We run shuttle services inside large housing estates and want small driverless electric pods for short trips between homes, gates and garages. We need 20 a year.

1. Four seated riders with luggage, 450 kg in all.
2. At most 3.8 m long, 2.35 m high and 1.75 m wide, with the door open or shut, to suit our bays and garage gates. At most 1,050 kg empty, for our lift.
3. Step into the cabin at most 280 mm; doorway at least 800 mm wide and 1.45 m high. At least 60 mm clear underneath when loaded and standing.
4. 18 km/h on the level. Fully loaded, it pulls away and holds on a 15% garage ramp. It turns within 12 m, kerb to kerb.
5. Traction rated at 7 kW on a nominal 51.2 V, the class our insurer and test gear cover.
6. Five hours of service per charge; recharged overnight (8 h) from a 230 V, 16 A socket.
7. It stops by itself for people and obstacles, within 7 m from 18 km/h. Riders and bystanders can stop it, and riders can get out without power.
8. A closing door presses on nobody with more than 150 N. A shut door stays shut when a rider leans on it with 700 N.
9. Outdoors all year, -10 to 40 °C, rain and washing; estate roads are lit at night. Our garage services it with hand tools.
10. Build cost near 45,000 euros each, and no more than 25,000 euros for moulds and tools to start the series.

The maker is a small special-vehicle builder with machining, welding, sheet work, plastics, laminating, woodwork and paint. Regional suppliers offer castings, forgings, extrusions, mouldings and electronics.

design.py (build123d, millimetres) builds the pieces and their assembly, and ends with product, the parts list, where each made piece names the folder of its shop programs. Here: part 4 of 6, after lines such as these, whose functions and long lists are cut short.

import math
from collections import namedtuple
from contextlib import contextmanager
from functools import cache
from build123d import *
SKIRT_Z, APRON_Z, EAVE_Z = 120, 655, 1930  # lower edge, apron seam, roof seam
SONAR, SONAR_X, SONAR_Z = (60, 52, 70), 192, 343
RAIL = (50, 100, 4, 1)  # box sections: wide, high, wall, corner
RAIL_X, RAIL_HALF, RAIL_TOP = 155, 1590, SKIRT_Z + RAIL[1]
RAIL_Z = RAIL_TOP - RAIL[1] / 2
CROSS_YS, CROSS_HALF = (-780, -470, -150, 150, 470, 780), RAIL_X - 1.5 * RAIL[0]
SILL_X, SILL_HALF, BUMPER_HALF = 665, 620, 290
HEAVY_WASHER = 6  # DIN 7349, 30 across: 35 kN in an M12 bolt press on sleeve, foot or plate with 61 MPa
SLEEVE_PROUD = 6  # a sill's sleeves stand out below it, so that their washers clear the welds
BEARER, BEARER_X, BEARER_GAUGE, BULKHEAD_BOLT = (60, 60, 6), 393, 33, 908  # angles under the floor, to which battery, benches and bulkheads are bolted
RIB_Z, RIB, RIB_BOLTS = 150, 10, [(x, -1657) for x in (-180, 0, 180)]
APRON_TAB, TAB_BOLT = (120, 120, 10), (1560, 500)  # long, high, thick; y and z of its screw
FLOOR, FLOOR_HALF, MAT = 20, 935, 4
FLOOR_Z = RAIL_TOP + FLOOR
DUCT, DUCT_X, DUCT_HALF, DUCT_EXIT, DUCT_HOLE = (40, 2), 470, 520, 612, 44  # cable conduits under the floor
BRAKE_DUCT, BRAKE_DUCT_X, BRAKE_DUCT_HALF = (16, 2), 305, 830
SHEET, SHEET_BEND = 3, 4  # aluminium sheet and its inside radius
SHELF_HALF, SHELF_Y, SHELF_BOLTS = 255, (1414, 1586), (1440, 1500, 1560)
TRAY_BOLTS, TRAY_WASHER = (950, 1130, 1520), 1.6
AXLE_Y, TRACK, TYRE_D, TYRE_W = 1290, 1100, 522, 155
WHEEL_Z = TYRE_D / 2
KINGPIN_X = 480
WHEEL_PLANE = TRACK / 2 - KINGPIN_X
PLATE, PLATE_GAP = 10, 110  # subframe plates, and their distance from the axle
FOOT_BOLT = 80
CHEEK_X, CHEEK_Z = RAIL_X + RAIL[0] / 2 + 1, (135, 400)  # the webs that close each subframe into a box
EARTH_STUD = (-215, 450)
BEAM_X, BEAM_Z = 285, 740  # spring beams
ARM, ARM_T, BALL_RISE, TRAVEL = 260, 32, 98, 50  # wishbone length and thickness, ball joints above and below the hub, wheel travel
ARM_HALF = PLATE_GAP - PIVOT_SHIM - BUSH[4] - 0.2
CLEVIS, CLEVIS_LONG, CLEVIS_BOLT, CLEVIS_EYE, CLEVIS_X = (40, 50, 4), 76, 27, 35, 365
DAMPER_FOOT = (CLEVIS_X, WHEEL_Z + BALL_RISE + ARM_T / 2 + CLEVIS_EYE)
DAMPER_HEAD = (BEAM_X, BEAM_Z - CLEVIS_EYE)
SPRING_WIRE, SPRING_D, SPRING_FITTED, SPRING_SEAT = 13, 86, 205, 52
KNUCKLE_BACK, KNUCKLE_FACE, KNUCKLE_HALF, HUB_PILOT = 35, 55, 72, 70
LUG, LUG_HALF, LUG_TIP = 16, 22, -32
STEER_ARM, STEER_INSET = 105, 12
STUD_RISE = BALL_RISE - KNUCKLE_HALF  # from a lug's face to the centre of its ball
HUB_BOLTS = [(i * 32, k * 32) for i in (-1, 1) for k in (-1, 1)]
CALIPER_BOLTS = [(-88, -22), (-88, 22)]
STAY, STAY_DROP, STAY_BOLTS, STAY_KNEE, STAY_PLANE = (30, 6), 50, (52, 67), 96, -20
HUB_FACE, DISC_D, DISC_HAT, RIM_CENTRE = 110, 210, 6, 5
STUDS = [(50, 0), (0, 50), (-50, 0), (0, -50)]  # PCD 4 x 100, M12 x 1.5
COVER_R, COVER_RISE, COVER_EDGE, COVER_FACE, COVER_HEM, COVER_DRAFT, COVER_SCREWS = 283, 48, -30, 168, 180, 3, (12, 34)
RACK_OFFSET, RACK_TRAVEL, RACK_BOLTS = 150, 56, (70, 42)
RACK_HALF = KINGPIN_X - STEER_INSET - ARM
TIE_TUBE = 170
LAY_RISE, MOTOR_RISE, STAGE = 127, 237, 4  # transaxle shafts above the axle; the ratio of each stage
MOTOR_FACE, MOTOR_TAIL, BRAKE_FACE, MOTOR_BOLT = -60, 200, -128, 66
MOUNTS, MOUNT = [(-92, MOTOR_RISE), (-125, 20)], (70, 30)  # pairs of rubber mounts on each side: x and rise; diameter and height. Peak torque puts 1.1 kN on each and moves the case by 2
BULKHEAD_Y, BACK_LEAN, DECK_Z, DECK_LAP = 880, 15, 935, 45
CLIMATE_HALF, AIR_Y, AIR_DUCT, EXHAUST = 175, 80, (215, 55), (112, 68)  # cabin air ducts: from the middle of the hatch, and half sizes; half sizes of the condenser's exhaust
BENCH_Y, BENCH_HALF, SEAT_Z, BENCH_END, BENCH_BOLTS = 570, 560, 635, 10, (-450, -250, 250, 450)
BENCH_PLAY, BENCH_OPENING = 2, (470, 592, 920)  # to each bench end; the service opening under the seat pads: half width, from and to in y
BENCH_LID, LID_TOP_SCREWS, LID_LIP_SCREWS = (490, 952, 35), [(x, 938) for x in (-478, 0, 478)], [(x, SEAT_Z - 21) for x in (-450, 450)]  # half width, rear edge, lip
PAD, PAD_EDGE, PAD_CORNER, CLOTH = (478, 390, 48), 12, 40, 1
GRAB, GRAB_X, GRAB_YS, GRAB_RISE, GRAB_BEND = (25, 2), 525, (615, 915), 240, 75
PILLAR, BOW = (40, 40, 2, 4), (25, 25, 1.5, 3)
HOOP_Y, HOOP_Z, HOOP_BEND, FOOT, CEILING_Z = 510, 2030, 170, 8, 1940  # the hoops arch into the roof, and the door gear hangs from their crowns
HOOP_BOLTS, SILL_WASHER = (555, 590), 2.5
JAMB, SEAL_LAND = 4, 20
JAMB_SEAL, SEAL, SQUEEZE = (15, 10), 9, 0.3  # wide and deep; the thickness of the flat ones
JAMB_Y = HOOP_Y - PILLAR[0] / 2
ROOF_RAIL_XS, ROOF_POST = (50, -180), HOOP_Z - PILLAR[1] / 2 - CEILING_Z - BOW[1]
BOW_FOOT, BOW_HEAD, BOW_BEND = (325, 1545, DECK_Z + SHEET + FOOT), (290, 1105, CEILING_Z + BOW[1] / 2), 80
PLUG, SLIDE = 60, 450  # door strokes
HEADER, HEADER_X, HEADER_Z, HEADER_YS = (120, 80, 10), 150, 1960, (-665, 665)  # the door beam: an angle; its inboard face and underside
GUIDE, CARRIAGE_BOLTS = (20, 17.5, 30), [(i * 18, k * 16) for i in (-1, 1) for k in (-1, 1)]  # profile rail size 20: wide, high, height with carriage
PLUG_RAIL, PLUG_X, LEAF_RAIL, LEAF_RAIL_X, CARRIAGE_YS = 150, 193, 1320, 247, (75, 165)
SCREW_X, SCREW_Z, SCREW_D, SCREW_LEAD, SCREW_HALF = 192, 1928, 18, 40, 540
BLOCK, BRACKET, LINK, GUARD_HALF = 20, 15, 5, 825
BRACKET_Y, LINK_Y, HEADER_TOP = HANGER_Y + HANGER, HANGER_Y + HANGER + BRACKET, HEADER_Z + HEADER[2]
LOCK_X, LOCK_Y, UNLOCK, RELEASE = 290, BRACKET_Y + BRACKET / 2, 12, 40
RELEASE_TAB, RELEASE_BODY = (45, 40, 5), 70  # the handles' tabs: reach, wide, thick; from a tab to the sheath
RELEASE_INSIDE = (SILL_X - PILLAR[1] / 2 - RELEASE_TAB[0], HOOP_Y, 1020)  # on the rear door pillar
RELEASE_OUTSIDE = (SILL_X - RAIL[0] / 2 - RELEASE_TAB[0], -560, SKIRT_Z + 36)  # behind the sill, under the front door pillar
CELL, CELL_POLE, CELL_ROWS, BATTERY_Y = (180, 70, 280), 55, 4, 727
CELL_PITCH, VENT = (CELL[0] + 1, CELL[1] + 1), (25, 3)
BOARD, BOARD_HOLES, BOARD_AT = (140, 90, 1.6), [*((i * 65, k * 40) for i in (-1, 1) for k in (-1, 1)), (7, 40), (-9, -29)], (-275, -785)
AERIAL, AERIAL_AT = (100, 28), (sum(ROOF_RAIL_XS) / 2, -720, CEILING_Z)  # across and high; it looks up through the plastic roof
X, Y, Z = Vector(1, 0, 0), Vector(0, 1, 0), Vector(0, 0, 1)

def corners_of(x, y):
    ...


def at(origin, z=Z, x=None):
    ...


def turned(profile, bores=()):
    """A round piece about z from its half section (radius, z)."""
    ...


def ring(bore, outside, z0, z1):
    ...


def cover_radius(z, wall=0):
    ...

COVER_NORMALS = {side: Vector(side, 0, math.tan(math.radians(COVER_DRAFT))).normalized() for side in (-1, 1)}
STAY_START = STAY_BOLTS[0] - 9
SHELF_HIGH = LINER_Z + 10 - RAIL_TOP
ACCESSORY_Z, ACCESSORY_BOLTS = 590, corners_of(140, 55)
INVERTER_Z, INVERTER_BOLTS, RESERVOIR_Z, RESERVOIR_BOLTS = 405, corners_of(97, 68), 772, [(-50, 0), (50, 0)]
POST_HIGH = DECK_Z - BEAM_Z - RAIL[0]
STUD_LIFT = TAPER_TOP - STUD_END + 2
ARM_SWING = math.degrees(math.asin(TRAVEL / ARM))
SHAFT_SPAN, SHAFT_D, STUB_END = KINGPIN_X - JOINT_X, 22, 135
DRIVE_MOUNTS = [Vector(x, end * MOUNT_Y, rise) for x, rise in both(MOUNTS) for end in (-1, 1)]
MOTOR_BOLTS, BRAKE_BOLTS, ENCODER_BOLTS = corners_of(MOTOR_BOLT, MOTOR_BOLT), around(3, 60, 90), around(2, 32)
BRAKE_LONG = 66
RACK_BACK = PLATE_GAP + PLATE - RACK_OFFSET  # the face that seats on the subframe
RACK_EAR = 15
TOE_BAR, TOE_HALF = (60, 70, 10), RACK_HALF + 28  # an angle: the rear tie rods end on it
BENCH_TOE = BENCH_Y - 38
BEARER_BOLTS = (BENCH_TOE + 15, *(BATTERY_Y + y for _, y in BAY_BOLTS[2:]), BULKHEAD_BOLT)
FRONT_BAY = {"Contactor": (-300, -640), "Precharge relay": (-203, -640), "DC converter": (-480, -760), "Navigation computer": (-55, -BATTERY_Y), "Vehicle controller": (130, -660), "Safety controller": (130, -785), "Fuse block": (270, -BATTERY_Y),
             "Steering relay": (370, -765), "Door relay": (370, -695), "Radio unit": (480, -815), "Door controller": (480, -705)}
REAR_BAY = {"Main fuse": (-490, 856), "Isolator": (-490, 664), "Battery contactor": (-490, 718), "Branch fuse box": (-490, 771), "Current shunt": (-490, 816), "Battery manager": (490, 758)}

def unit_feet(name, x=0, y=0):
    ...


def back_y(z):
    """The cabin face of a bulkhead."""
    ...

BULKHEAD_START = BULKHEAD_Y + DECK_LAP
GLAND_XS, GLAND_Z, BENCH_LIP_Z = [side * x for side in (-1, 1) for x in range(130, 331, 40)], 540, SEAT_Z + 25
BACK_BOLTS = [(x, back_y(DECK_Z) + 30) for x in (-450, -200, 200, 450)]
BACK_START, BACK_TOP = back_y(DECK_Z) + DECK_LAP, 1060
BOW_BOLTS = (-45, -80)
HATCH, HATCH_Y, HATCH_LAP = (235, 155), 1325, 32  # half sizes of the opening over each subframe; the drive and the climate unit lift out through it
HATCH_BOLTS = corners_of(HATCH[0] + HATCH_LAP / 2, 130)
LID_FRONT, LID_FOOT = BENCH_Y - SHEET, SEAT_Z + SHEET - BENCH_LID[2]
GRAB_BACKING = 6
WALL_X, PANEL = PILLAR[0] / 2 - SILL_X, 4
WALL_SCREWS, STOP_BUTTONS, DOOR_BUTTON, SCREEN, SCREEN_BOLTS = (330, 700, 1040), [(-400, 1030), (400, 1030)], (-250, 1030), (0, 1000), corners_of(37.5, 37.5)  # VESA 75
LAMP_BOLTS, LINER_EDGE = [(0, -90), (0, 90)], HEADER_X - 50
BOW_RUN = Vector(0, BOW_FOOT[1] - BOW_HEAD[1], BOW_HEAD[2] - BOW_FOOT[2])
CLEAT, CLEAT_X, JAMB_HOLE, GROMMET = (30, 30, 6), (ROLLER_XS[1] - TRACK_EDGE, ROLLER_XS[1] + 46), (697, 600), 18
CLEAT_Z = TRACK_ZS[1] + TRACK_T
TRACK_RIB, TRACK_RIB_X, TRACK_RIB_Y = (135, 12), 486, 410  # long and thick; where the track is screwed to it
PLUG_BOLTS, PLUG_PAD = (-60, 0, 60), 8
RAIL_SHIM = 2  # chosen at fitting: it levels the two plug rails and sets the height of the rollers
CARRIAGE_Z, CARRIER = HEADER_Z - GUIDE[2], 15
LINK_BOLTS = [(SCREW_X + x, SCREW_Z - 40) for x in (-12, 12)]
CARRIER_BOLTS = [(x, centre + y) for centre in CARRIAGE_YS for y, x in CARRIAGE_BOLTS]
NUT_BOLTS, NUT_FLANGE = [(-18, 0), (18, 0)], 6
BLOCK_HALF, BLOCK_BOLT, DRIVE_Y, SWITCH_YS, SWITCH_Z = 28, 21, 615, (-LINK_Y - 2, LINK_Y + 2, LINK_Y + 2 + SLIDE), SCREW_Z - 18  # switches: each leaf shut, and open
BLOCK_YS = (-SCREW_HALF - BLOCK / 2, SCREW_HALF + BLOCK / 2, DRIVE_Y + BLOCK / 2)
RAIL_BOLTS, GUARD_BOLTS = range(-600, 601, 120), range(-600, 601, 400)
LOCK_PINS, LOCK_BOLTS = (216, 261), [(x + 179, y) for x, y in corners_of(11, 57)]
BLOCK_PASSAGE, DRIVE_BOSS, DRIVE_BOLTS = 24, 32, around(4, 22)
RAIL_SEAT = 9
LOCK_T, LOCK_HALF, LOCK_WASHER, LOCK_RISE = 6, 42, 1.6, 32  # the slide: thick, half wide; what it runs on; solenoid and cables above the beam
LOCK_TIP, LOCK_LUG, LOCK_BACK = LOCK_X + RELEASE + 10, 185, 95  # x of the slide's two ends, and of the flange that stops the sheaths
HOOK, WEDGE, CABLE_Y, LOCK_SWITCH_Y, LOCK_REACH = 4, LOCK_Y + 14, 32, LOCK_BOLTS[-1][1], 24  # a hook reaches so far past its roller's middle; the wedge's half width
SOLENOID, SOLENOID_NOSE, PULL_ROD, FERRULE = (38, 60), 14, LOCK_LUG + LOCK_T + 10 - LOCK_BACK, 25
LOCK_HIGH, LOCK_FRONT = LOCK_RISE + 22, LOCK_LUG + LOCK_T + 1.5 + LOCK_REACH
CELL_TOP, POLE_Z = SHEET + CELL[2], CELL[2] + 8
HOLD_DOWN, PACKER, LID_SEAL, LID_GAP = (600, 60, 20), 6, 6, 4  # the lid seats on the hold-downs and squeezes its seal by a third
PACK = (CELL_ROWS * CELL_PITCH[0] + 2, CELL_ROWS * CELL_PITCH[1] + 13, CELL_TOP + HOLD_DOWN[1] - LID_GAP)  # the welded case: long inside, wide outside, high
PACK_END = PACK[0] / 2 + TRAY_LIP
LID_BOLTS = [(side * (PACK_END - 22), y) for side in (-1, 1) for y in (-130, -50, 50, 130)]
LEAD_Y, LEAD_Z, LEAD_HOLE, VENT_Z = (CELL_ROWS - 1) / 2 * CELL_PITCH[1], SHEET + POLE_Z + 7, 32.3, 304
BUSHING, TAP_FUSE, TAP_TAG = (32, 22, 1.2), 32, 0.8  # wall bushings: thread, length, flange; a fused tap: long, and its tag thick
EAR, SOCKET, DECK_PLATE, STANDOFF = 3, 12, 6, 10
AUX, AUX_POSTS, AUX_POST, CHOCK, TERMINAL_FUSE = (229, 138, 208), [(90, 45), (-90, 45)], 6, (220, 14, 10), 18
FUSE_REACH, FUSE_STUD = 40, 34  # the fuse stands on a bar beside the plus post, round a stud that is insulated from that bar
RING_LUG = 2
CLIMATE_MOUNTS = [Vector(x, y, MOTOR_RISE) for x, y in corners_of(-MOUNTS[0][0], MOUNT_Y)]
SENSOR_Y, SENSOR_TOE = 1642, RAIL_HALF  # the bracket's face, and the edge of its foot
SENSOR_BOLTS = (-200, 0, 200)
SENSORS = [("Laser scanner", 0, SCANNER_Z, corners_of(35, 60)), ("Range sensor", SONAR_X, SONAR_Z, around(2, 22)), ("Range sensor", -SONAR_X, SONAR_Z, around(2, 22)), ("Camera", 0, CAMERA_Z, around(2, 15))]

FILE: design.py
def make_floor_screw():
    return turned([(0, -19), (0.5, -19), (2.4, -15.2), (2.4, 0), (4.55, 0), (4.55, 2.3), (3, 4), (0, 4)])


def make_sill_washer():
    return ring(10.5, 30, 0, SILL_WASHER)


def make_tray_washer():
    return ring(6.4, 18, 0, TRAY_WASHER)


# ---------------------------------------------------------------- assembly
class Build:
    """Each copy's place and body, the joins, the joints and the order of assembly, gathered as the vehicle goes together."""

    def __init__(self):
        self.places, self.bodies, self.steps = {}, {"chassis": []}, []
        self.joins, self.joints, self.loops, self.couples, self.stops, self.followers, self.springs, self.bends, self.cables = ([] for _ in range(9))

    def copy(self, piece, place, body="chassis", **joins):
        self.places.setdefault(piece, []).append(place)
        name = f"{piece}-{len(self.places[piece])}"
        self.bodies.setdefault(body, []).append(name)
        self.joins += [[name, other, kind] for kind, others in joins.items() for other in ([others] if isinstance(others, str) else others)]
        return name

    def put(self, names, *moves):
        """One step. moves: the way out from its place."""
        way = {"path": [list(move) for move in moves]} if len(moves) > 1 else {"from": list(moves[0].normalized()), "travel": round(moves[0].length)} if moves else {}
        self.steps.append({"put": list(names), **way})

    def fit(self, piece, place, *moves, body="chassis", **joins):
        name = self.copy(piece, place, body, **joins)
        self.put([name], *moves)
        return name

    def fasten(self, piece, spots, way, body="chassis"):
        """Screws or nuts that come from one side. Screws in tapped holes go in with thread locker."""
        names = [self.copy(piece, at(spot, way), body) for spot in spots]
        self.put(names, way * (int(piece.split("x")[-1]) + 5 if piece[-1].isdigit() and "x" in piece else 22))
        return names

    def lay(self, piece, place, onto, body="chassis"):
        """Adhesive or wet tape, which takes its shape where it is laid."""
        name = self.copy(piece, place, body, glue=onto)
        self.steps.append({"put": [name], "in_place": "poured"})
        return name

    def last(self, piece, back=0):
        return f"{piece}-{len(self.places[piece]) - back}"

    def rivet_nuts(self, spots, way, sheet):
        self.put([self.copy("Rivet nut", at(spot, way), crimp=sheet) for spot in spots], way * 20)

    @contextmanager
    def group(self, name, *moves):
        outer, self.steps = self.steps, []
        yield
        outer.append({"group": name, "steps": self.steps})
        self.steps = outer
        self.put(["@" + name], *moves)

    def joint(self, name, kind, on, moves, point, axis, span=None, **more):
        self.joints.append({"name": name, "type": kind, "on": on, "moves": moves, "at": list(point), "axis": list(axis), **({"range": span} if span else {}), **more})

    def loop(self, first, second, point, axis=None):
        self.loops.append({"between": [first, second], "at": list(point), **({"axis": list(axis)} if axis else {"type": "ball", "axis": [0, 0, 1]})})

    def cable(self, d, *corners, finish="black rubber", then=()):
        """then: the body that its far end is on, and its corners there; a free loop lies between."""
        self.cables.append({"d": d, "finish": finish, "through": laid(d, corners) + (laid(d, then[1:], then[0]) if then else [])})

    def jumper(self, d, start, end, z, **look):
        self.cable(d, *above(*start, z), *above(*end, z)[::-1], **look)

    def copies(self, piece, shape):
        return [place * shape for place in self.places[piece]]


ENDS = {"front": -1, "rear": 1}
SIDES = {"left": 1, "right": -1}
TURN = {-1: Location(), 1: Rot(0, 0, 180)}  # carries a front piece to that end


def sensor_bolts(end, rise):
    return [Vector(x, end * (RAIL_HALF + RAIL[0] / 2 - 12), RAIL_TOP + rise) for x in SENSOR_BOLTS]


def fit_ladder(b):
    # MIG welds; those along the doublers and round the rails' sleeves are dressed flush
    rails = {1: b.fit("Rail", at((RAIL_X, 0, RAIL_Z), Z, Y))}
    doubler = b.fit("Rail doubler", at((RAIL_X - RAIL[0], 0, RAIL_Z), Z, Y), X * -60, weld=rails[1])
    members = [b.fit("Cross member", Pos(0, y, RAIL_Z), X * -60, weld=doubler) for y in CROSS_YS]
    doubler = b.fit("Rail doubler", at((RAIL[0] - RAIL_X, 0, RAIL_Z), Z, Y), X * -60, weld=members)
    rails[-1] = b.fit("Rail", at((-RAIL_X, 0, RAIL_Z), Z, Y), X * -60, weld=doubler)
    for side, rail in rails.items():
        outriggers = [b.fit("Outrigger", at((side * (RAIL_X + SILL_X) / 2, y, RAIL_Z), Z, X * side), X * (side * 60), weld=rail) for y in CROSS_YS]
        sill = b.fit("Sill", at((side * SILL_X, 0, RAIL_Z), Z, Y), X * (side * 60), weld=outriggers[1:-1])
        b.put([b.copy("Rail sleeve", Pos(side * RAIL_X, end * AXLE_Y + y, RAIL_Z), weld=rail) for end in ENDS.values() for y in (-FOOT_BOLT, FOOT_BOLT)], Z * 120)
        b.put([b.copy("Sill sleeve", Pos(side * SILL_X, end * y, RAIL_Z + (FLOOR - SLEEVE_PROUD) / 2), weld=sill) for end in ENDS.values() for y in HOOP_BOLTS], Z * 140)
        for end, pair in ((-1, outriggers[:2]), (1, outriggers[:-3:-1])):
            place = at((side * BEARER_X - end * BEARER_GAUGE, 0, RAIL_TOP), -Z, Y * end)
            b.fit("Floor bearer", place, Z * 80, weld=pair)
            b.fit("Bulkhead bearer", place, Y * (end * 60), weld=pair[0])
    for end in ENDS.values():
        bumper = b.fit("Bumper beam", at((0, end * (RAIL_HALF + RAIL[0] / 2), RAIL_Z), Z, X * end), Y * (end * 60), weld=rails.values())
        b.fit("Apron rib", TURN[end] * Pos(0, 0, RIB_Z), Y * (end * 60), weld=bumper)
    b.fit("Sill tab", Pos(RELEASE_OUTSIDE), Z * -80, weld="Sill-1")
    fit_release(b, RELEASE_OUTSIDE)
    for k, end in enumerate(ENDS.values()):
        b.rivet_nuts(sensor_bolts(end, 0), Z, f"Bumper beam-{k + 1}")
    for k, side in enumerate(rails):
        for ys, z, way in ((SHELF_BOLTS, RAIL_TOP, Z), (TRAY_BOLTS, SKIRT_Z, -Z)):
            b.rivet_nuts([Vector(side * RAIL_X, end * y, z) for end in ENDS.values() for y in ys], way, rails[side])
        b.fit("Conduit", at((side * DUCT_X, 0, RAIL_Z), Y), Y * 1400, glue=[f"Outrigger-{k * len(CROSS_YS) + n}" for n in (2, 5)])
        b.fit("Brake conduit", at((side * BRAKE_DUCT_X, 0, RAIL_Z), Y), Y * 2600, glue=[f"Outrigger-{k * len(CROSS_YS) + n}" for n in (1, 6)])

def fit_subframe(b, name, end):
    y = end * AXLE_Y
    feet = [Vector(x, y + d, RAIL_TOP) for x, d in corners_of(RAIL_X, FOOT_BOLT)]
    with b.group(f"{name} subframe", Z * 700):
        plates = {1: b.fit("Subframe plate", at((0, y + PLATE_GAP + PLATE, 0), -Y, X))}
        beams = [b.fit("Spring beam", at((side * BEAM_X, y, BEAM_Z + RAIL[0] / 2), X * side, Y), Y * -60, weld=plates[1]) for side in (1, -1)]
        cheeks = [b.fit("Subframe cheek", at((side * CHEEK_X, y, 0), X * side, Y * side), Y * -60, weld=plates[1]) for side in (1, -1)]
        plates[-1] = b.fit("Subframe plate", at((0, y - PLATE_GAP, 0), -Y, X), Y * -60, weld=beams + cheeks)
        for foot in feet:
            toward = round((foot.Y - y) / FOOT_BOLT)
            b.fit("Subframe foot", at(foot, Z, Y * toward), Z * -120, weld=[plates[toward], cheeks[foot.X < 0]])
        for side, beam in zip((1, -1), beams):
            b.put([b.copy("Beam sleeve", Pos(side * BEAM_X + k * CLEVIS_BOLT, y, BEAM_Z + RAIL[0] / 2), weld=beam) for k in (-1, 1)], Z * 70)
            b.fit("Deck post", at((side * BEAM_X, y + end * 65, DECK_Z - POST_HIGH / 2), X * side, Z), Z * 60, weld=beam)
    b.fasten("Heavy washer", [foot + Z * PLATE for foot in feet], Z)
    b.fasten("Heavy washer", [foot - Z * RAIL[1] for foot in feet], -Z)
    b.fasten("Bolt M12x140", [foot - Z * (RAIL[1] + HEAVY_WASHER) for foot in feet], -Z)
    b.fasten("Lock nut M12", [foot + Z * (PLATE + HEAVY_WASHER) for foot in feet], Z)


def fit_mounted(b, origin, spots):
    """Rubber mounts on a unit that hangs between the subframe's plates."""
    for spot in spots:
        way = Y * math.copysign(1, spot.Y)
        b.fit("Rubber mount", at(origin + spot, way), way * 60)


def bolt_mounts(b, origin, spots):
    for spot in spots:
        way = Y * math.copysign(1, spot.Y)
        b.fasten("Bolt M10x20", [origin + spot + way * (MOUNT[1] + PLATE)], way)


def fit_drive(b):
    origin = Vector(0, -AXLE_Y, WHEEL_Z)
    here, motor_axis = Pos(origin), origin + Z * MOTOR_RISE
    spots = lambda points, x: [motor_axis + Vector(x, y, z) for y, z in points]
    with b.group("traction drive", Z * 850):
        b.put([b.copy("Transaxle case", here), b.copy("Input shaft", here, "motor rotor"), b.copy("Layshaft", here, "layshaft"), b.copy("Differential", here, "differential"),
               *(b.copy("Side gear", at(origin, X * side, Y), f"{hand} output") for hand, side in SIDES.items())])
        b.put([b.copy("Motor stator", here), b.copy("Motor rotor", here, "motor rotor")], X * 140)
        b.fasten("Cap screw M8x25", spots(MOTOR_BOLTS, MOTOR_FACE + 12), X)
        b.put([b.copy("Motor encoder", here), b.copy("Encoder magnet", here, "motor rotor", glue="Motor rotor-1")], X * 40)
        b.fasten("Cap screw M4x12", spots(ENCODER_BOLTS, MOTOR_TAIL + 4), X)
        b.put([b.copy("Brake magnet", here), b.copy("Brake rotor", here, "motor rotor")], X * -80)
        b.fasten("Cap screw M8x80", spots(BRAKE_BOLTS, BRAKE_FACE - BRAKE_LONG), -X)
        fit_mounted(b, origin, DRIVE_MOUNTS)
    bolt_mounts(b, origin, DRIVE_MOUNTS)
    b.joint("traction", "hinge", "chassis", "differential", origin, X)
    for name, rise, drive, ratio, pair in (("left output", 0, "traction", 1, ["Side gear-1", "Differential-1"]), ("right output", 0, "traction", 1, ["Side gear-2", "Differential-1"]),
                                           ("layshaft", LAY_RISE, "traction", -STAGE, ["Layshaft-1", "Differential-1"]),
                                           ("motor rotor", MOTOR_RISE, "layshaft", -STAGE, ["Input shaft-1", "Layshaft-1"])):
        b.joint(name, "hinge", "chassis", name, origin + Z * rise, X)
        b.couples.append({"follows": name, "drive": drive, "ratio": ratio, "between": pair, "unit": True})


def fit_steering(b):
    origin = Vector(0, RACK_OFFSET - AXLE_Y, WHEEL_Z)
    b.put([b.copy("Rack housing", Pos(origin)), b.copy("Rack bar", Pos(origin), "rack")], Y * 40, Z * 760)
    bolts = lambda y: [Vector(side * RACK_BOLTS[0], y, WHEEL_Z + RACK_BOLTS[1]) for side in (-1, 1)]
    for spot in bolts(origin.Y + RACK_BACK + RACK_EAR):
        b.fit("Bolt M12x40", at(spot, Y), Y * 43, X * math.copysign(400, spot.X))
    b.put([b.copy("Lock nut M12", at(spot, -Y)) for spot in bolts(PLATE_GAP - AXLE_Y)], Y * -16, Z * -400)
    b.joint("steering", "slide", "chassis", "rack", origin, X, [-RACK_TRAVEL, RACK_TRAVEL])
    b.stops += [{"joint": "steering", "at": side * RACK_TRAVEL, "between": ["Rack bar-1", "Rack housing-1"]} for side in (-1, 1)]
    back = AXLE_Y - PLATE_GAP - PLATE
    with b.group("toe bar", Y * -40, Z * 760):
        bar = b.fit("Toe bar", at((0, back, WHEEL_Z + LUG / 2 - TOE_BAR[2]), Z, -X))
        b.put([b.copy("Taper sleeve", Pos(side * RACK_HALF, AXLE_Y - RACK_OFFSET, WHEEL_Z + LUG / 2), press=bar) for side in (-1, 1)], Z * 80)
    b.fasten("Bolt M12x35", bolts(back - TOE_BAR[2]), -Y)
    b.fasten("Lock nut M12", bolts(back + PLATE), Y)


def corner_frame(side, end):
    """The kingpin's centre, the ways outboard and toward the middle, and a function for points (toward the middle, up, outboard)."""
    centre, out, middle = Vector(side * KINGPIN_X, end * AXLE_Y, WHEEL_Z), X * side, Y * -end
    return centre, out, middle, lambda d, up, outboard: centre + middle * d + Z * up + out * outboard


def fit_wishbone(b, body, pivot, out, toward, *moves):
    """toward: the way to the knuckle. Gives the ball's centre."""
    ball, knuckle = pivot + out * ARM, body.rsplit(" ", 2)[0] + " knuckle"
    with b.group(body, *moves):
        arm = b.fit("Wishbone", at(pivot, toward, out), body=body)
        for way in (Y, -Y):
            b.fit("Pivot bush", at(pivot + way * ARM_HALF, way), way * 30, body=body, press=arm)
        b.fit("Pivot shaft", at(pivot, Y), Y * 240)
        b.put([b.copy("Ball joint housing", at(ball, -toward), body, press=arm), b.copy("Ball joint stud", at(ball, -toward), knuckle)], toward * 50)
    for way in (Y, -Y):
        b.fit("Pivot shim", at(pivot + way * PLATE_GAP, -way), out * 300)
        b.fasten("Heavy washer", [pivot + way * (PLATE_GAP + PLATE)], way)
        b.fasten("Fit bolt M12x50", [pivot + way * (PLATE_GAP + PLATE + HEAVY_WASHER)], way)
    return ball


def fit_suspension(b, name, side, end):
    centre, out, middle, point = corner_frame(side, end)
    knuckle, lower, upper, rises = f"{name} knuckle", f"{name} lower arm", f"{name} upper arm", Y * -side
    low_ball = fit_wishbone(b, lower, point(0, -BALL_RISE, -ARM), out, Z, out * 200)
    with b.group(knuckle, Z * STUD_LIFT, out * 200):
        upright = b.fit("Knuckle", at(centre, out, middle), body=knuckle)
        for spot, way in ((point(0, KNUCKLE_HALF, 0), Z), (point(0, -KNUCKLE_HALF, 0), -Z), (point(STEER_ARM, LUG / 2, -STEER_INSET), Z)):
            b.fit("Taper sleeve", at(spot, way), way * 90, body=knuckle, press=upright)
    b.fasten("Stud nut", [point(0, LUG - KNUCKLE_HALF, 0)], Z, knuckle)
    top_ball = fit_wishbone(b, upper, point(0, BALL_RISE, -ARM), out, -Z, Z * STUD_LIFT, out * 400)
    b.fasten("Stud nut", [point(0, KNUCKLE_HALF - LUG, 0)], -Z, knuckle)
    b.joins += [[b.last("Ball joint stud", k), b.last("Taper sleeve", 2 - k), "press"] for k in (0, 1)]
    b.joint(f"{name} suspension", "hinge", "chassis", lower, low_ball - out * ARM, rises, [-ARM_SWING, ARM_SWING])
    b.joint(upper, "hinge", "chassis", upper, top_ball - out * ARM, rises)
    b.joint(f"{name} kingpin", "ball", lower, knuckle, low_ball, Z)
    b.loop(upper, knuckle, top_ball)

    foot, head = (Vector(side * x, end * AXLE_Y, z) for x, z in (DAMPER_FOOT, DAMPER_HEAD))
    along, tube, piston = (head - foot).normalized(), f"{name} damper", f"{name} damper rod"
    pair = lambda eye, rise: [eye + X * (k * CLEVIS_BOLT) + Z * rise for k in (-1, 1)]
    b.fit("Damper clevis", at(foot - Z * CLEVIS_EYE, Z, X), Z * 30, out * 300, body=upper)
    b.fasten("Cap screw M8x25", pair(foot, CLEVIS[2] - CLEVIS_EYE), Z, upper)
    b.fit("Damper clevis", at(head + Z * CLEVIS_EYE, -Z, X), out * 300)
    b.fasten("Cap screw M8x65", pair(head, CLEVIS_EYE - CLEVIS[2]), -Z)
    b.fasten("Lock nut M8", pair(head, CLEVIS_EYE + RAIL[0]), Z)
    place = at(foot, along, Y.cross(along))
    with b.group(f"{name} coil-over", Z * 3 + out * 30, Z * 10 + out * 300):
        unit = [b.copy("Damper tube", place, tube), b.copy("Damper rod", place, piston)]
        spring = b.copy("Road spring", place * Pos(0, 0, SPRING_SEAT), tube)
        buffer = b.copy("Bump stop", place, piston)
        b.put([*unit, spring, buffer])
    for eye, body in ((foot, upper), (head, "chassis")):
        b.fasten("Bolt M10x55", [eye + middle * (CLEVIS[0] / 2)], middle, body)
        b.fasten("Lock nut M10", [eye - middle * (CLEVIS[0] / 2)], -middle, body)
    b.joint(piston, "hinge", "chassis", piston, head, rises)
    b.joint(tube, "slide", piston, tube, foot, along)
    b.loop(tube, upper, foot, Y)
    b.stops += [{"joint": f"{name} suspension", "at": angle, "between": pair} for angle, pair in ((-ARM_SWING, unit), (ARM_SWING, [buffer, unit[0]]))]
    b.springs.append({"copy": spring, "from": [tube, list(foot + along * SPRING_SEAT)], "to": [piston, list(foot + along * (SPRING_SEAT + SPRING_FITTED))]})


def fit_tie_rod(b, name, side, end):
    _, _, middle, point = corner_frame(side, end)
    knuckle = f"{name} knuckle"
    tie, anchor = f"{name} tie rod", "rack" if end < 0 else "chassis"
    outer, inner = point(STEER_ARM, LUG / 2 + STUD_RISE, -STEER_INSET), point(RACK_OFFSET, LUG / 2 + STUD_RISE, -STEER_INSET - ARM)
    mid, run = (outer + inner) / 2, (outer - inner).normalized()
    with b.group(tie, Z * STUD_LIFT, middle * 90, Z * 600):
        b.fit("Track rod", at(mid, run), body=tie)
        for ball, way, body, housing, nut in ((outer, run, knuckle, "Outer tie rod end", "Jam nut M14x1.5"), (inner, -run, anchor, "Tie rod end", "Jam nut M14")):
            with b.group(f"{tie}, {body} end", way * 40):
                b.put([b.copy(housing, at(ball, Z, -way), tie), b.copy("Tie rod stud", Pos(ball), body)])
                b.fit(nut, at(mid + way * (TIE_TUBE / 2), way), way * -40, body=tie)
    b.fasten("Stud nut", [outer - Z * (STUD_RISE + LUG)], -Z, knuckle)
    if end > 0:
        b.fit("Toe spacer", Pos(inner - Z * (STUD_RISE + LUG)), Z * -30)
    b.fasten("Stud nut", [inner - Z * (STUD_RISE + LUG)], -Z, anchor)
    seats = (b.last("Taper sleeve"), "Rack bar-1" if end < 0 else f"Taper sleeve-{1 + (side > 0)}")
    b.joins += [[b.last("Tie rod stud", k), seat, "press"] for k, seat in zip((1, 0), seats)]
    b.joint(tie, "ball", anchor, tie, inner, run)
    b.loop(tie, knuckle, outer)


def fit_half_shaft(b, hand, side):
    centre, out, _, _ = corner_frame(side, -1)
    inboard, wheel = centre - out * SHAFT_SPAN, f"front {hand} wheel"
    shaft, cage, output = (f"{hand} {part}" for part in ("half-shaft", "plunging cage", "output"))
    outer, inner = at(centre, out, Y), at(inboard, -out, Y)
    bells = [b.copy("Outer CV joint", outer, wheel), b.copy("Inner CV joint", inner, output, press=b.bodies[output][0])]
    boots = [b.copy("Outer boot", outer, wheel), b.copy("Inner boot", inner, output)]
    bar = b.copy("Half-shaft", at(inboard, out, Y), shaft)
    b.put([*bells, *boots, bar, b.copy("Plunging cage", inner, cage)], out * 600)
    b.joint(cage, "slide", output, cage, inboard, out)
    b.joint(shaft, "ball", cage, shaft, inboard, out)
    b.loop(shaft, wheel, centre)
    b.couples.append({"follows": wheel, "drive": output, "ratio": 1, "between": [bells[0], bar], "unit": True})
    b.bends += [[boot, bar] for boot in boots]


def fit_wheel(b, name, side, end):
    centre, out, middle, point = corner_frame(side, end)
    knuckle, wheel, here = f"{name} knuckle", f"{name} wheel", at(centre, out, middle)
    b.joint(wheel, "hinge", knuckle, wheel, point(0, 0, WHEEL_PLANE), X)
    if end < 0:
        fit_half_shaft(b, name.split()[1], side)
    b.put([b.copy("Hub housing", here, knuckle), b.copy("Hub spindle", here, wheel)], out * 120)
    for d, up in HUB_BOLTS:
        b.fit("Cap screw M10x35", at(point(d, up, KNUCKLE_BACK), -out), out * -85, middle * math.copysign(140, d), out * 300, body=knuckle)
    fit_tie_rod(b, name, side, end)
    if end < 0:
        b.fasten("Hub nut", [point(0, 0, 114)], out, wheel)
    b.fit("Brake disc", here, out * 80, body=wheel)
    b.fit("Brake caliper" if end < 0 else "Parking caliper", here, middle * -80, body=knuckle)
    b.fasten("Cap screw M10x35", [point(*spot, KNUCKLE_BACK) for spot in CALIPER_BOLTS], -out, knuckle)
    for k in (-1, 1):
        b.fit("Cover stay", at(point(k * STAY_START, -STAY_DROP, KNUCKLE_BACK), -out, middle * k), out * -2, middle * (k * 100), Z * -120, body=knuckle)
        b.fasten("Cap screw M6x20", [point(k * x, -STAY_DROP, KNUCKLE_BACK - STAY[1]) for x in STAY_BOLTS], -out, knuckle)
    b.put([b.copy("Rim", here, wheel), b.copy("Tyre", here, wheel)], out * 160)
    b.fasten("Wheel nut", [point(*spot, HUB_FACE + DISC_HAT + RIM_CENTRE) for spot in STUDS], out, wheel)


def fit_cover(b, name, side, end):
    centre, out, middle, point = corner_frame(side, end)
    b.fit("Wheel cover", at(centre, out, Z.cross(out)), out * 350, body=f"{name} knuckle")
    for k, normal in COVER_NORMALS.items():
        b.fasten("Button screw M6x10", [point(k * cover_radius(z), -STAY_DROP, z) for z in COVER_SCREWS], middle * normal.X + out * normal.Z, f"{name} knuckle")


CORNERS = [(f"{axle} {hand}", side, end) for axle, end in ENDS.items() for hand, side in SIDES.items()]


def fit_running_gear(b):
    fit_ladder(b)
    for name, end in ENDS.items():
        fit_subframe(b, name, end)
    fit_drive(b)
    fit_steering(b)
    for corner in CORNERS:
        fit_suspension(b, *corner)
        fit_wheel(b, *corner)


def flat_at(y, thickness, end):
    """A plate drawn in (x, z), from y to y + thickness on that end."""
    return at((0, y + thickness if end > 0 else -y, 0), -Y, X)


def back_way(end):
    """Up along a bulkhead, and out of it into the cabin."""
    up = Vector(0, end * math.tan(math.radians(BACK_LEAN)), 1).normalized()
    return up, Vector(0, -end * up.Z, abs(up.Y))


def fit_floor(b):
    for k, ((hand, side), seal) in enumerate(zip(SIDES.items(), ("Signal transit", "Power transit"))):
        floor = b.fit(f"{hand.title()} floor", at(Z * RAIL_TOP, Z, X * side), Z * 800, glue=[f"Rail-{k + 1}", f"Sill-{k + 1}", *(f"Outrigger-{k * len(CROSS_YS) + n + 1}" for n in range(len(CROSS_YS)))])
        z = RAIL_TOP + FLOOR / 2
        b.put([b.copy("Floor sleeve", Pos(side * BEARER_X, end * y, z), glue=floor) for end in ENDS.values() for y in BEARER_BOLTS], Z * 40)
        b.put([b.copy(seal, at((side * DUCT_X, end * DUCT_EXIT, z), Z * -end, X), glue=floor) for end in ENDS.values()], Z * 40)


def bolt_down(b, end, ys, thickness, way=-Z, sideways=0):
    """Bolts through the bearers, the floor's sleeves and a flange of that thickness. way: the side of their heads; sideways: the nuts come in under an overhang."""
    under, over = ([Vector(side * BEARER_X, end * y, z) for side in (-1, 1) for y in ys] for z in (RAIL_TOP - BEARER[2], FLOOR_Z + thickness))
    heads, nuts = (over, under) if way.Z > 0 else (under, over)
    b.fasten("Bolt M8x45", heads, way)
    for nut in nuts:
        b.fit("Lock nut M8", at(nut, -way), way * -22, *([X * math.copysign(sideways, nut.X), Z * 600] if sideways else []))


FLOORS = ["Left floor-1", "Right floor-1"]
SPARE_GLANDS = {-1: (-330,), 1: (250, -170)}


def bench_lip(end):
    return [Vector(x, end * back_y(BENCH_LIP_Z), BENCH_LIP_Z) for x in BENCH_BOLTS]


def fit_bulkhead(b, end):
    bulkhead = b.fit("Bulkhead", at((0, end * BULKHEAD_START, FLOOR_Z), Z, Y * -end), Z * 800, glue=FLOORS)
    normal = back_way(end)[1]
    bolt_down(b, end, BEARER_BOLTS[3:], SHEET)
    b.rivet_nuts(bench_lip(end), normal, bulkhead)
    spots = [Vector(x, end * back_y(GLAND_Z), GLAND_Z) for x in GLAND_XS]
    b.put([b.copy("Blanking plug" if spot.X in SPARE_GLANDS[end] else "Cable gland", at(spot, normal)) for spot in spots], normal * 30)
    b.fasten("Gland nut", [spot - normal * SHEET for spot in spots], -normal)


def pole(column, row, side):
    return Vector((column - (CELL_ROWS - 1) / 2) * CELL_PITCH[0] + side * CELL_POLE, BATTERY_Y + (row - (CELL_ROWS - 1) / 2) * CELL_PITCH[1], FLOOR_Z + SHEET + POLE_Z)


def cell_links():
    """The pairs of poles that put the cells in series."""
    last = CELL_ROWS - 1
    along = [(pole(column, row, 1), pole(column + 1, row, -1)) for row in range(CELL_ROWS) for column in range(last)]
    return along + [tuple(pole(0 if row % 2 else last, r, (-1) ** row) for r in (row, row + 1)) for row in range(last)]


def cell_taps():
    """The seats of the manager's taps, on a pole of each link and on both lugs; each points to the middle of its cell."""
    poles = [*(link[0] for link in cell_links()), pole(0, 0, -1), pole(0, CELL_ROWS - 1, -1)]
    return [Plane(p + Z * SHEET, X * (CELL_PITCH[0] / 2 - p.X % CELL_PITCH[0]), Z) for p in poles]


def fit_battery(b):
    rows, last, links = range(CELL_ROWS), CELL_ROWS - 1, cell_links()
    origin = Vector(0, BATTERY_Y, FLOOR_Z)
    top = origin + Z * (PACK[2] + LID_GAP)
    with b.group("traction battery", Z * 800):
        trays = [b.fit("Battery tray", at(origin, Z, -Y))]  # TIG welds, tight all round; the bottom seam is dressed flush
        trays.append(b.fit("Battery tray", at(origin, Z, Y), Y * 60, weld=trays))
        walls = {side: b.fit("Battery tray end", at(origin + X * (side * PACK_END), Z, X * -side), X * (side * 60), weld=trays) for side in (1, -1)}
        b.fit("Pack plug", at(origin + Vector(PACK[0] / 2, -LEAD_Y, LEAD_Z), X), X * 70)
        for piece, side, y in (("Pack bushing", -1, -LEAD_Y), ("Pack bushing", -1, LEAD_Y), ("Tap connector", 1, LEAD_Y)):
            hole, out = origin + Vector(side * PACK[0] / 2, y, LEAD_Z), X * side
            b.fit(piece, at(hole, out), out * -40, Z * 100)
            b.fit("Bushing nut", at(hole + out * SHEET, out, Y), out * 70)
        b.put([b.copy("Cell packer", at(origin + Y * (end * (PACK[1] / 2 - SHEET)), Y * -end, X * end), glue=tray) for end, tray in zip((-1, 1), trays)], Z * 360)
        # The cells stand in the case, between its packers and under the hold-downs
        b.put([b.copy("Battery cell", at(pole(column, row, 0) - Z * POLE_Z, Z, X * (-1) ** row), rests=trays[2 * row // CELL_ROWS]) for row in rows for column in rows], Z * 360)
        for side, wall in walls.items():
            b.fit("Vent hose", at(Y * BATTERY_Y, Z, X * side), X * (side * 80), glue=wall)
        b.put([b.copy("Bus bar", at((p + q) / 2, Z, q - p)) for p, q in links], Z * 60)
        ends = [pole(0, row, -1) for row in (0, last)]
        b.put([b.copy("Cable lug", at(p, Z, -X)) for p in ends], X * 20, Z * 60)
        b.put([b.copy("Tap fuse", Location(tap)) for tap in cell_taps()], Z * 60)
        b.fasten("Bolt M8x16", [*(tap.origin + Z * TAP_TAG for tap in cell_taps()), *(link[1] + Z * SHEET for link in links)], Z)
        b.fasten("Lid spacer", [top + Vector(*bolt, -LID_GAP) for bolt in LID_BOLTS], Z)
        with b.group("battery lid", Z * 200):
            lid = b.fit("Battery lid", Pos(top))
            b.put([b.copy("Hold-down", at(origin + Vector(0, y + HOLD_DOWN[2] / 2, CELL_TOP), -Y, X), glue=lid) for y in (-CELL_PITCH[1], CELL_PITCH[1])], Z * -40)
            b.fit("Lid seal", Pos(top - Z * LID_SEAL), Z * -80, glue=lid)
        b.fasten("Cap screw M6x20", [top + Vector(*bolt, SHEET) for bolt in LID_BOLTS], Z)
        b.fasten("Lock nut M6", [top + Vector(*bolt, -LID_GAP - SHEET) for bolt in LID_BOLTS], -Z)
    bolt_down(b, 1, BEARER_BOLTS[1:3], SHEET, sideways=60)
    for name, spot in REAR_BAY.items():
        b.fit(name, Pos(*spot, FLOOR_Z), Z * 700)
        b.fasten("Floor screw", [Vector(*foot, FLOOR_Z + EAR) for foot in unit_feet(name, *spot)], Z)


def fit_electronics(b):
    top = FLOOR_Z + DECK_PLATE
    with b.group("electronics", Z * 800):
        b.fit("Equipment plate", Pos(0, 0, FLOOR_Z))
        for name, spot in FRONT_BAY.items():
            b.fit(name, Pos(*spot, top), Z * 120)
            b.fasten("Cap screw M5x8", [Vector(*foot, top + EAR) for foot in unit_feet(name, *spot)], Z)
        posts = [Vector(BOARD_AT[0] + x, BOARD_AT[1] + y, top) for x, y in BOARD_HOLES]
        b.fasten("Standoff", posts, Z)
        b.fit("Interlock board", Pos(*BOARD_AT, top + STANDOFF), Z * 120)
        b.fasten("Cap screw M3x6", [post + Z * (STANDOFF + BOARD[2]) for post in posts], Z)
    bolt_down(b, -1, BEARER_BOLTS[1:3], DECK_PLATE)


def accessory_plane(end, outer, z=ACCESSORY_Z):
    """The seat for a unit on a subframe's outer (1) or inner (-1) plate; its y is up."""
    way = Y * (end * outer)
    return Plane(Vector(0, end * AXLE_Y, z) + way * (PLATE_GAP + PLATE), Z.cross(way), way)


def fit_accessories(b):
    origin = Vector(0, AXLE_Y, WHEEL_Z)
    with b.group("climate", Z * 850):
        b.fit("Climate unit", Pos(origin))
        fit_mounted(b, origin, CLIMATE_MOUNTS)
    bolt_mounts(b, origin, CLIMATE_MOUNTS)
    for name, end, outer in (("Brake actuator", -1, -1), ("Charger", 1, -1), ("Junction box", -1, 1), ("Junction box", 1, 1)):
        seat = accessory_plane(end, outer)
        b.fit(name, Location(seat), seat.z_dir * 400)
        b.fasten("Cap screw M8x12", [seat.from_local_coords((x, z, EAR)) for x, z in ACCESSORY_BOLTS], seat.z_dir)
    for name, z, bolts, screw in (("Inverter", INVERTER_Z, INVERTER_BOLTS, "Cap screw M5x12"), ("Brake reservoir", RESERVOIR_Z, RESERVOIR_BOLTS, "Cap screw M6x12")):
        seat = accessory_plane(-1, 1, z)
        b.fit(name, Location(seat), seat.z_dir * 400)
        b.fasten(screw, [seat.from_local_coords((*bolt, EAR)) for bolt in bolts], seat.z_dir)
    for end in ENDS.values():
        seat = accessory_plane(end, end, RESERVOIR_Z)
        b.fit("Sounder", Location(seat), Y * 400)
        b.fasten("Cap screw M6x12", [seat.from_local_coords((*bolt, EAR)) for bolt in RESERVOIR_BOLTS], Y)
    b.fit("Ring lug", Location(EARTH_SEAT), Y * 40)
    b.fasten("Cap screw M6x12", [EARTH_SEAT.origin + Y * RING_LUG], Y)


EARTH_SEAT = Plane((EARTH_STUD[0], AXLE_Y + PLATE_GAP + PLATE, EARTH_STUD[1]), -Z, Y)


def fit_nose_gear(b, name, end):
    way, instead = Y * end, {-SONAR_X: "Charging inlet", SONAR_X: "Stop station"} if end > 0 else {}
    with b.group(f"{name} sensors", way * 300):
        b.fit("Sensor bracket", at((0, end * SENSOR_TOE, RAIL_TOP), Z, way))
        for piece, x, z, bolts in SENSORS:
            seat = Plane((x, end * SENSOR_Y, z), Z.cross(way), way)
            b.put([b.copy(part, Location(seat)) for part in ([piece, "Scanner window"] if piece == "Laser scanner" else [instead.get(x, piece)])], way * 120)
            b.fasten("Cap screw M4x12", [seat.from_local_coords((*bolt, -SHEET)) for bolt in bolts], -way)
    b.fasten("Cap screw M6x16", sensor_bolts(end, SHEET), Z)
    b.fit("Undertray", TURN[end] * Pos(0, 0, SKIRT_Z - SHEET), Z * -60)
    spots = [Vector(side * RAIL_X, end * y, SKIRT_Z - SHEET) for side in (-1, 1) for y in TRAY_BOLTS]
    b.fasten("Tray washer", spots, -Z)
    b.fasten("Button screw M6x16", [spot - Z * TRAY_WASHER for spot in spots], -Z)


def aux_lug(k):
    """The seat of the lug on the auxiliary battery's fuse (0) or minus post (1)."""
    x, y = AUX_POSTS[k]
    return Plane(Vector(x, SHELF_BOLTS[1] + y, RAIL_TOP + SHEET + AUX[2] + AUX_POST) + Vector(FUSE_REACH, 0, SHEET + TERMINAL_FUSE) * (1 - k), Y, Z)


def fit_release(b, spot):
    """The handle hangs under its tab and is pulled down."""
    b.fit("Release handle", at(spot, -Z, Y), Z * -(RELEASE_BODY + 10))
    b.fit("Button nut", Pos(Vector(spot) + Z * RELEASE_TAB[2]), Z * RELEASE_BODY, X * -150)


def fit_shelves(b):
    top, y = RAIL_TOP + SHEET, SHELF_BOLTS[1]
    for end in ENDS.values():
        shelf = b.fit("Bay shelf", at((-end * SHELF_HALF, 0, RAIL_TOP + SHELF_HIGH), X * end, -Z), Y * (end * 20), Z * 600)
        b.fasten("Cap screw M6x16", [Vector(side * RAIL_X, end * at_y, top) for side in (-1, 1) for at_y in SHELF_BOLTS if end * at_y != y], Z)
        for side in (-1, 1):
            b.rivet_nuts([Vector(side * SHELF_HALF, end * TAB_BOLT[0], TAB_BOLT[1])], X * side, shelf)
    b.put([b.copy("Battery chock", Pos(0, y + k * (AUX[1] + CHOCK[1] + 2) / 2, top), glue=shelf) for k in (-1, 1)], Z * 600)
    b.fit("Auxiliary battery", Pos(0, y, top), Z * 600, rests=shelf)
    b.fit("Battery strap", Pos(-RAIL_X - 15, y, top), Z * 600)
    b.fasten("Cap screw M6x20", [Vector(side * RAIL_X, y, top + SHEET) for side in (-1, 1)], Z)
    stud = aux_lug(0).origin - Z * (SHEET + TERMINAL_FUSE)
    b.put([b.copy(piece, Pos(stud)) for piece in ("Fuse bar", "Fuse insulator", "Fuse stud")], Z * 300)
    b.fasten("Cap screw M6x12", [stud + Vector(-FUSE_REACH, 0, SHEET)], Z)
    b.fit("Terminal fuse", Pos(stud + Z * SHEET), Z * 300)
    for k, screw in enumerate(("Lock nut M6", "Cap screw M6x12")):
        b.fit("Ring lug", Location(aux_lug(k)), Z * 300)
        b.fasten(screw, [aux_lug(k).origin + Z * RING_LUG], Z)


def fit_bench(b, name, end, bulkhead):
    up, normal = back_way(end)
    lid_screws = (([Vector(x, end * y, SEAT_Z) for x, y in LID_TOP_SCREWS], Z), ([Vector(x, end * BENCH_Y, z) for x, z in LID_LIP_SCREWS], Y * -end))
    with b.group(f"{name} bench", Y * (-end * 12) + Z * 12, Z * 800):
        bench = b.fit("Bench", at((0, end * BENCH_TOE, FLOOR_Z), Z, Y * end))
        for spots, way in lid_screws:
            b.rivet_nuts(spots, way, bench)
        for hand, side in SIDES.items():
            feet = [Vector(side * GRAB_X, end * y, SEAT_Z) for y in GRAB_YS]
            with b.group(f"{name} {hand} handrail", Z * 60):
                rail = b.fit("Handrail", at(feet[0] + Z * 8, Z, Y * end))
                b.put([b.copy("Handrail foot", Pos(foot), weld=rail) for foot in feet], Z * -40)  # TIG
            b.fit("Handrail backing", at((side * GRAB_X, 0, SEAT_Z - SHEET - GRAB_BACKING), Z, Y * end), Z * -420)
            b.fasten("Bolt M8x25", [foot - Z * (SHEET + GRAB_BACKING) for foot in feet], -Z)
    b.fasten("Floor screw", [Vector(x, end * (BENCH_TOE + 15), FLOOR_Z + SHEET) for x in BENCH_BOLTS], Z)
    bolt_down(b, end, BEARER_BOLTS[:1], SHEET, Z)
    b.fasten("Cap screw M6x16", [spot + normal * SHEET for spot in bench_lip(end)], normal)
    for floor, x in zip(FLOORS, (BENCH_HALF + BENCH_PLAY, -BENCH_HALF - BENCH_PLAY - BENCH_END)):
        b.fit("Bench end", at((x + BENCH_END * (end < 0), 0, 0), X * end, Y * end), X * math.copysign(300, x), glue=[floor, bulkhead])
    support = b.fit("Back support", at((0, end * BACK_START, DECK_Z + SHEET), Z, Y * -end), Z * 60)
    bolts = [Vector(x, end * y, DECK_Z) for x, y in BACK_BOLTS]
    b.fasten("Cap screw M6x20", [spot - Z * SHEET for spot in bolts], -Z)
    b.fasten("Lock nut M6", [spot + Z * (2 * SHEET) for spot in bolts], Z)
    lid = b.fit("Bench lid", at((0, end * LID_FRONT, LID_FOOT), Y * end, Z), Y * (-end * 420), Z * 600)
    for spots, way in lid_screws:
        b.fasten("Button screw M6x16", [spot + way * SHEET for spot in spots], way)
    for hand, side in SIDES.items():
        x = side * (PAD[0] / 2 + 5)
        for part, centre, way, base in (("seat", Vector(x, end * (BENCH_Y - 15 + PAD[1] / 2), SEAT_Z + SHEET), Z, lid), ("back", Vector(x, end * back_y(SEAT_Z + 55), SEAT_Z + 55) + up * (PAD[1] / 2), normal, [bulkhead, support])):
            with b.group(f"{name} {hand} {part}", way * 450):
                board = b.fit("Seat board", at(centre, way, X), glue=base)
                foam = b.fit("Seat foam", at(centre, way, X), way * 60, glue=board)
                b.fit("Seat cover", at(centre, way, X), way * 60, glue=[foam, board])


def fit_deck(b, name, end, carriers):
    deck = b.fit("Deck", TURN[end] * Pos(0, 0, DECK_Z), Y * (end * 80) + Z * 10, Z * 300, glue=carriers)
    centre = Vector(0, end * HATCH_Y, DECK_Z + SHEET)
    b.rivet_nuts([centre + Vector(bolt) for bolt in HATCH_BOLTS], Z, deck)
    if end < 0:
        b.fit("Extractor", Pos(centre + Z * SHEET), Z * 60, glue=b.fit("Deck hatch", Pos(centre), Z * 60))
    else:
        with b.group(f"{name} hatch", Z * 60):
            hatch = b.fit("Climate hatch", Pos(centre))
            b.put([b.copy("Duct seal", Pos(centre + Vector(0, k * AIR_Y, -SEAL)), glue=hatch) for k in (-1, 1)], Z * -40)
    b.fasten("Button screw M6x16", [centre + Vector(*bolt, SHEET) for bolt in HATCH_BOLTS], Z)


def fit_upper_frame(b):
    # MIG welds
    posts = lambda x: [at((x, end * HOOP_Y, CEILING_Z + BOW[1] + ROOF_POST / 2), X, Z) for end in ENDS.values()]
    near, far = ROOF_RAIL_XS
    rails = [b.fit("Roof rail", at((near, 0, BOW_HEAD[2]), Z, Y))]
    hoops = [b.fit("Door hoop", Pos(0, end * HOOP_Y, 0), Z * 60, weld=b.fit("Roof post", place, Z * 60, weld=rails)) for end, place in zip(ENDS.values(), posts(near))]
    rails.append(b.fit("Roof rail", at((far, 0, BOW_HEAD[2]), Z, Y), Z * -60, weld=[b.fit("Roof post", place, Z * -60, weld=hoop) for hoop, place in zip(hoops, posts(far))]))
    b.fit("Pillar tab", Pos(RELEASE_INSIDE), X * -60, weld=hoops[1])
    for end, hoop in zip(ENDS.values(), hoops):
        bow = b.fit("End bow", TURN[end] * at((0, -BOW_FOOT[1], BOW_FOOT[2]), BOW_RUN, X), Y * (end * 60), weld=rails)
        for side in (-1, 1):
            b.fit("Bow foot", at((side * BOW_FOOT[0], end * BOW_FOOT[1], DECK_Z + SHEET), Z, X * side), Z * -40, weld=bow)
            b.fit("Hoop foot", at((side * SILL_X, 0, FLOOR_Z), Z, X * end), Z * -40, weld=hoop)
            jamb = b.fit("Door jamb", TURN[-side] * flat_at(JAMB_Y - JAMB, JAMB, end * side), Y * (-end * 20), Z * 300 + X * (side * 100), weld=hoop)
        b.fit("Track cleat", at((sum(CLEAT_X) / 2, end * (JAMB_Y - JAMB), CLEAT_Z), Z, X * -end), Y * (-end * 60), weld=jamb)
        b.fit("Rail pad", Pos(PLUG_X + PLUG / 2, end * HOOP_Y, HOOP_Z - PILLAR[1] / 2 - PLUG_PAD), Z * -40, weld=hoop)
    ribs = [b.fit("Track rib", at((TRACK_RIB_X + end * TRACK_RIB[1] / 2, end * (JAMB_Y - JAMB), CLEAT_Z), X * -end, Y * -end), Y * (-end * 60), weld=jamb_of(1, end)) for end in ENDS.values()]
    b.fit("Door head", Pos(0, 0, EAVE_Z), X * 300, weld=[*(jamb_of(1, end) for end in ENDS.values()), *ribs])


def fit_liners(b):
    wall = lambda y, z, depth=0: Vector(WALL_X + depth, y, z)
    b.fit("Grommet", at((-JAMB_HOLE[0], -JAMB_Y, JAMB_HOLE[1]), Y), Y * 40)
    with b.group("console", X * 300, Z * -1000):
        b.fit("Wall liner", at(wall(0, 0), X, Y))
        b.fit("Touch screen", at(wall(*SCREEN, PANEL), X, Y), X * 60)
        b.fasten("Cap screw M4x12", [wall(SCREEN[0] + y, SCREEN[1] + z) for y, z in SCREEN_BOLTS], -X)
        b.put([*(b.copy("Stop button", at(wall(*spot, PANEL), X)) for spot in STOP_BUTTONS), b.copy("Door button", at(wall(*DOOR_BUTTON, PANEL), X))], X * 70)
        b.put([b.copy("Button nut", at(wall(*spot), -X)) for spot in (*STOP_BUTTONS, DOOR_BUTTON)], X * -60)
    b.fasten("Floor screw", [wall(end * HOOP_Y, z, PANEL) for end in (-1, 1) for z in WALL_SCREWS], X)
    ceiling, rails = CEILING_Z, ["Roof rail-1", "Roof rail-2"]
    with b.group("ceiling", Z * -300, X * 1300):
        b.fit("Headliner", Pos(0, 0, ceiling - PANEL), glue=rails)
        b.fit("Cabin lamp", at(Z * (ceiling - PANEL), -Z, X), Z * -40)
        b.fasten("Cap screw M4x12", [Vector(*bolt, ceiling) for bolt in LAMP_BOLTS], Z)
    for end in ENDS.values():
        b.fit("End headliner", at(Z * (ceiling - PANEL * (end < 0)), Z * -end, X), Z * -100, X * 1100, glue=rails)
    b.fit("Roof aerial", Pos(AERIAL_AT), Z * 200, glue="End headliner-1")
    fit_release(b, RELEASE_INSIDE)


LEAVES = {"front leaf": -1, "rear leaf": 1}
GUIDED = ["Track roller-9", "Door track-1"]  # the rear leaf's upper roller in its slot

def fit_door_drive(b):
    beam, screw, pad = "door beam", "door screw", HOOP_Z - PILLAR[1] / 2 - PLUG_PAD - RAIL_SHIM
    axis = lambda y: Vector(SCREW_X, y, SCREW_Z)
    for end in ENDS.values():
        b.fit("Rail shim", Pos(PLUG_X + PLUG / 2, end * HOOP_Y, pad), Z * -60)
        b.put([b.copy("Plug rail", at((PLUG_X + PLUG / 2, end * HOOP_Y, pad), -Z, X))], Z * -60)
        b.fasten("Cap screw M5x16", [Vector(PLUG_X + PLUG / 2 + x, end * HOOP_Y, pad - RAIL_SEAT) for x in PLUG_BOLTS], -Z)
        b.fit("Plug carriage", at((PLUG_X, end * HOOP_Y, pad), -Z, X), X * -87, Z * -100, body=beam)
    with b.group("door drive", Z * -1800):
        b.fit("Door beam", at((HEADER_X, 0, HEADER_Z + HEADER[2]), -Z, Y), body=beam)
        b.fit("Leaf guide", at((LEAF_RAIL_X, 0, HEADER_Z), -Z, Y), Z * -90, body=beam)
        b.fasten("Cap screw M5x20", [Vector(LEAF_RAIL_X, y, HEADER_Z - RAIL_SEAT) for y in RAIL_BOLTS], -Z, beam)
        for leaf, end in LEAVES.items():
            for y in CARRIAGE_YS:
                b.fit("Leaf carriage", at((LEAF_RAIL_X, end * y, HEADER_Z), -Z, Y), Y * (end * 700), body=leaf)
        with b.group("screw set", Z * -120):
            face = LINK_Y + LINK
            b.put([b.copy("Lead screw", at(axis(0), Y), screw), *(b.copy(nut, at(axis(end * face), Y * end, X), leaf) for nut, (leaf, end) in zip(("Left-hand nut", "Right-hand nut"), LEAVES.items()))])
            for leaf, end in LEAVES.items():
                way = Y * end
                b.fit("Drive link", flat_at(LINK_Y, LINK, end), Z * -60, body=leaf)
                b.fasten("Cap screw M4x10", [axis(end * (face + NUT_FLANGE)) + X * x for x, _ in NUT_BOLTS], way, leaf)
                with b.group(f"{leaf} screw bearing", way * 80):
                    seat = b.fit("Bearing block", at(axis(end * (SCREW_HALF + BLOCK)), -way, X * end), body=beam)
                    b.put([b.copy("Bearing outer ring", at(axis(end * SCREW_HALF), way), beam, press=seat), b.copy("Bearing inner ring", at(axis(end * SCREW_HALF), way), screw, press="Lead screw-1")], way * -30)
            coupling = b.fit("Shaft coupling", at(axis(DRIVE_Y - 43), Y), Y * 60, body=screw, clamp="Lead screw-1")
        with b.group("door gearmotor", Y * 80):
            b.fit("Motor block", at(axis(DRIVE_Y), Y, -X), body=beam)
            b.put([b.copy("Door motor", at(axis(DRIVE_Y + BLOCK), -Y, X), beam), b.copy("Door motor shaft", at(axis(DRIVE_Y + BLOCK), -Y, X), screw, clamp=coupling)], Y * 60)
            b.fasten("Cap screw M5x30", [axis(DRIVE_Y) + Vector(x, 0, z) for x, z in DRIVE_BOLTS], -Y, beam)
        b.fasten("Cap screw M5x20", [Vector(SCREW_X + k * BLOCK_BOLT, y, HEADER_Z + HEADER[2]) for y in BLOCK_YS for k in (-1, 1)], Z, beam)
        b.fasten("End switch", [Vector(HEADER_X, y, SWITCH_Z) for y in SWITCH_YS], -X, beam)
        for leaf, end in LEAVES.items():
            with b.group(f"{leaf} trolley", Z * -250):  # TIG welds
                bracket = b.fit("Leaf bracket", flat_at(BRACKET_Y, BRACKET, end), body=leaf)
                b.fit("Leaf carrier", at((LEAF_RAIL_X, 0, CARRIAGE_Z - CARRIER * (end > 0)), Z * end, X), Y * (end * 40), body=leaf, weld=bracket)
            b.put([b.copy("Cap screw M5x20", at((LEAF_RAIL_X + x, end * y, CARRIAGE_Z - CARRIER), -Z), leaf) for x, y in CARRIER_BOLTS], Z * -400)
            b.fasten("Cap screw M6x12", [Vector(x, end * face, z) for x, z in LINK_BOLTS], Y * end, leaf)
    b.put([b.copy("Cap screw M5x16", at((PLUG_X + x, end * HOOP_Y + y, HEADER_Z), -Z), beam) for end in (-1, 1) for x, y in CARRIAGE_BOLTS], Z * -130)
    b.joint("door plug", "slide", "chassis", beam, (PLUG_X, 0, pad), X, [0, PLUG])
    b.joint(screw, "hinge", beam, screw, axis(0), Y)
    b.joint("door", "slide", beam, "rear leaf", (LEAF_RAIL_X, CARRIAGE_YS[0], HEADER_Z), Y, [0, SLIDE], after={"door lock": UNLOCK})
    b.joint("front leaf", "slide", beam, "front leaf", (LEAF_RAIL_X, -CARRIAGE_YS[0], HEADER_Z), -Y, [0, SLIDE])
    b.couples += [{"follows": screw, "drive": "door", "ratio": -360 / SCREW_LEAD, "between": ["Lead screw-1", "Right-hand nut-1"], "unit": True},
                  {"follows": "front leaf", "drive": screw, "ratio": -SCREW_LEAD / 360, "between": ["Left-hand nut-1", "Lead screw-1"], "unit": True}]


def fit_lock(b):
    beam, slide, plunger = "door beam", "lock slide", "lock plunger"
    axis = lambda x, y=0: Vector(x, y, HEADER_TOP + LOCK_RISE)
    pins, cables, seat = [Vector(x, 0, HEADER_TOP) for x in LOCK_PINS], (-CABLE_Y, CABLE_Y), axis(LOCK_BACK + SOLENOID_NOSE)
    with b.group("lock", Z * 150):
        b.fit("Lock bracket", at((LOCK_BACK, 0, HEADER_TOP + LOCK_HIGH), X, -Z), body=beam)
        solenoid = [b.copy("Lock solenoid", at(axis(LOCK_BACK), -X), beam), b.copy("Lock plunger", at(axis(LOCK_BACK), -X), plunger)]
        b.put(solenoid, X * -130)
        b.fit("Button nut", at(axis(LOCK_BACK + SHEET), X), X * 130, body=beam)
        b.put([b.copy("Cable end", at(axis(LOCK_BACK, y), -X), beam) for y in cables], X * -130)
        b.put([b.copy("Jam nut M8x1", at(axis(LOCK_BACK + SHEET, y), X), beam) for y in cables], X * 130)
    b.fasten("Cap screw M5x12", [Vector(*bolt, HEADER_TOP + SHEET) for bolt in LOCK_BOLTS], Z, beam)
    spring = b.fit("Lock spring", at(seat, X), X * 110, Z * 100, body=beam)
    b.fasten("Slide washer", pins, Z, beam)
    hooks = b.fit("Lock slide", at((LOCK_TIP, 0, HEADER_TOP + LOCK_WASHER), Z, -X), X * 20, Z * 100, body=slide)
    b.fasten("Shoulder screw", pins, Z, beam)
    b.fit("Lock switch", at(axis(LOCK_FRONT, LOCK_SWITCH_Y), X), X * 40, body=beam)
    nut, = b.fasten("Lock nut M6", [axis(LOCK_LUG + LOCK_T)], X, plunger)
    b.fasten("Lock nut M6", [axis(LOCK_LUG + LOCK_T + 1, y) for y in cables], X, beam)
    for leaf, end in LEAVES.items():
        b.fit("Track roller", at((LOCK_X, end * LOCK_Y, HEADER_TOP), -Z), Z * 100, body=leaf)
    b.joint("door lock", "slide", beam, plunger, axis(LOCK_BACK), -X, [0, UNLOCK])
    b.joint(slide, "slide", beam, slide, pins[0], -X, [0, RELEASE])
    b.followers.append({"joint": slide, "between": [hooks, nut], "toward": -1})
    b.stops += [{"joint": "door lock", "at": stroke, "between": solenoid} for stroke in (0, UNLOCK)]
    b.springs.append({"copy": spring, "from": [beam, list(seat)], "to": [slide, list(axis(LOCK_LUG))]})


def fit_cabin_frame(b):
    """The upper frame is trimmed and gets its door drive on a stand, and is then lowered on."""
    bow_feet = [Vector(side * (BOW_FOOT[0] + x), end * BOW_FOOT[1], DECK_Z) for side, end in corners_of(1, 1) for x in BOW_BOLTS]
    hoop_feet = [Vector(side * SILL_X, end * y, SKIRT_Z - SLEEVE_PROUD) for side, end in corners_of(1, 1) for y in HOOP_BOLTS]
    with b.group("cabin frame", Z * 1000):
        fit_upper_frame(b)
        fit_liners(b)
        fit_door_drive(b)
        fit_lock(b)
    b.fasten("Sill washer", hoop_feet, -Z)
    b.fasten("Bolt M10x150", [foot - Z * SILL_WASHER for foot in hoop_feet], -Z)
    for side in SIDES.values():
        b.put([b.copy("Lock nut M10", Pos(risen(foot, FLOOR_Z + FOOT))) for foot in hoop_feet if foot.X * side > 0], Z * 30, X * (side * 200))
    b.fasten("Cap screw M8x25", [foot + Z * (SHEET + FOOT) for foot in bow_feet], Z)
    b.fasten("Lock nut M8", bow_feet, -Z)


def jamb_of(side, end):
    return f"Door jamb-{(end + 1) + (side + 3) // 2}"
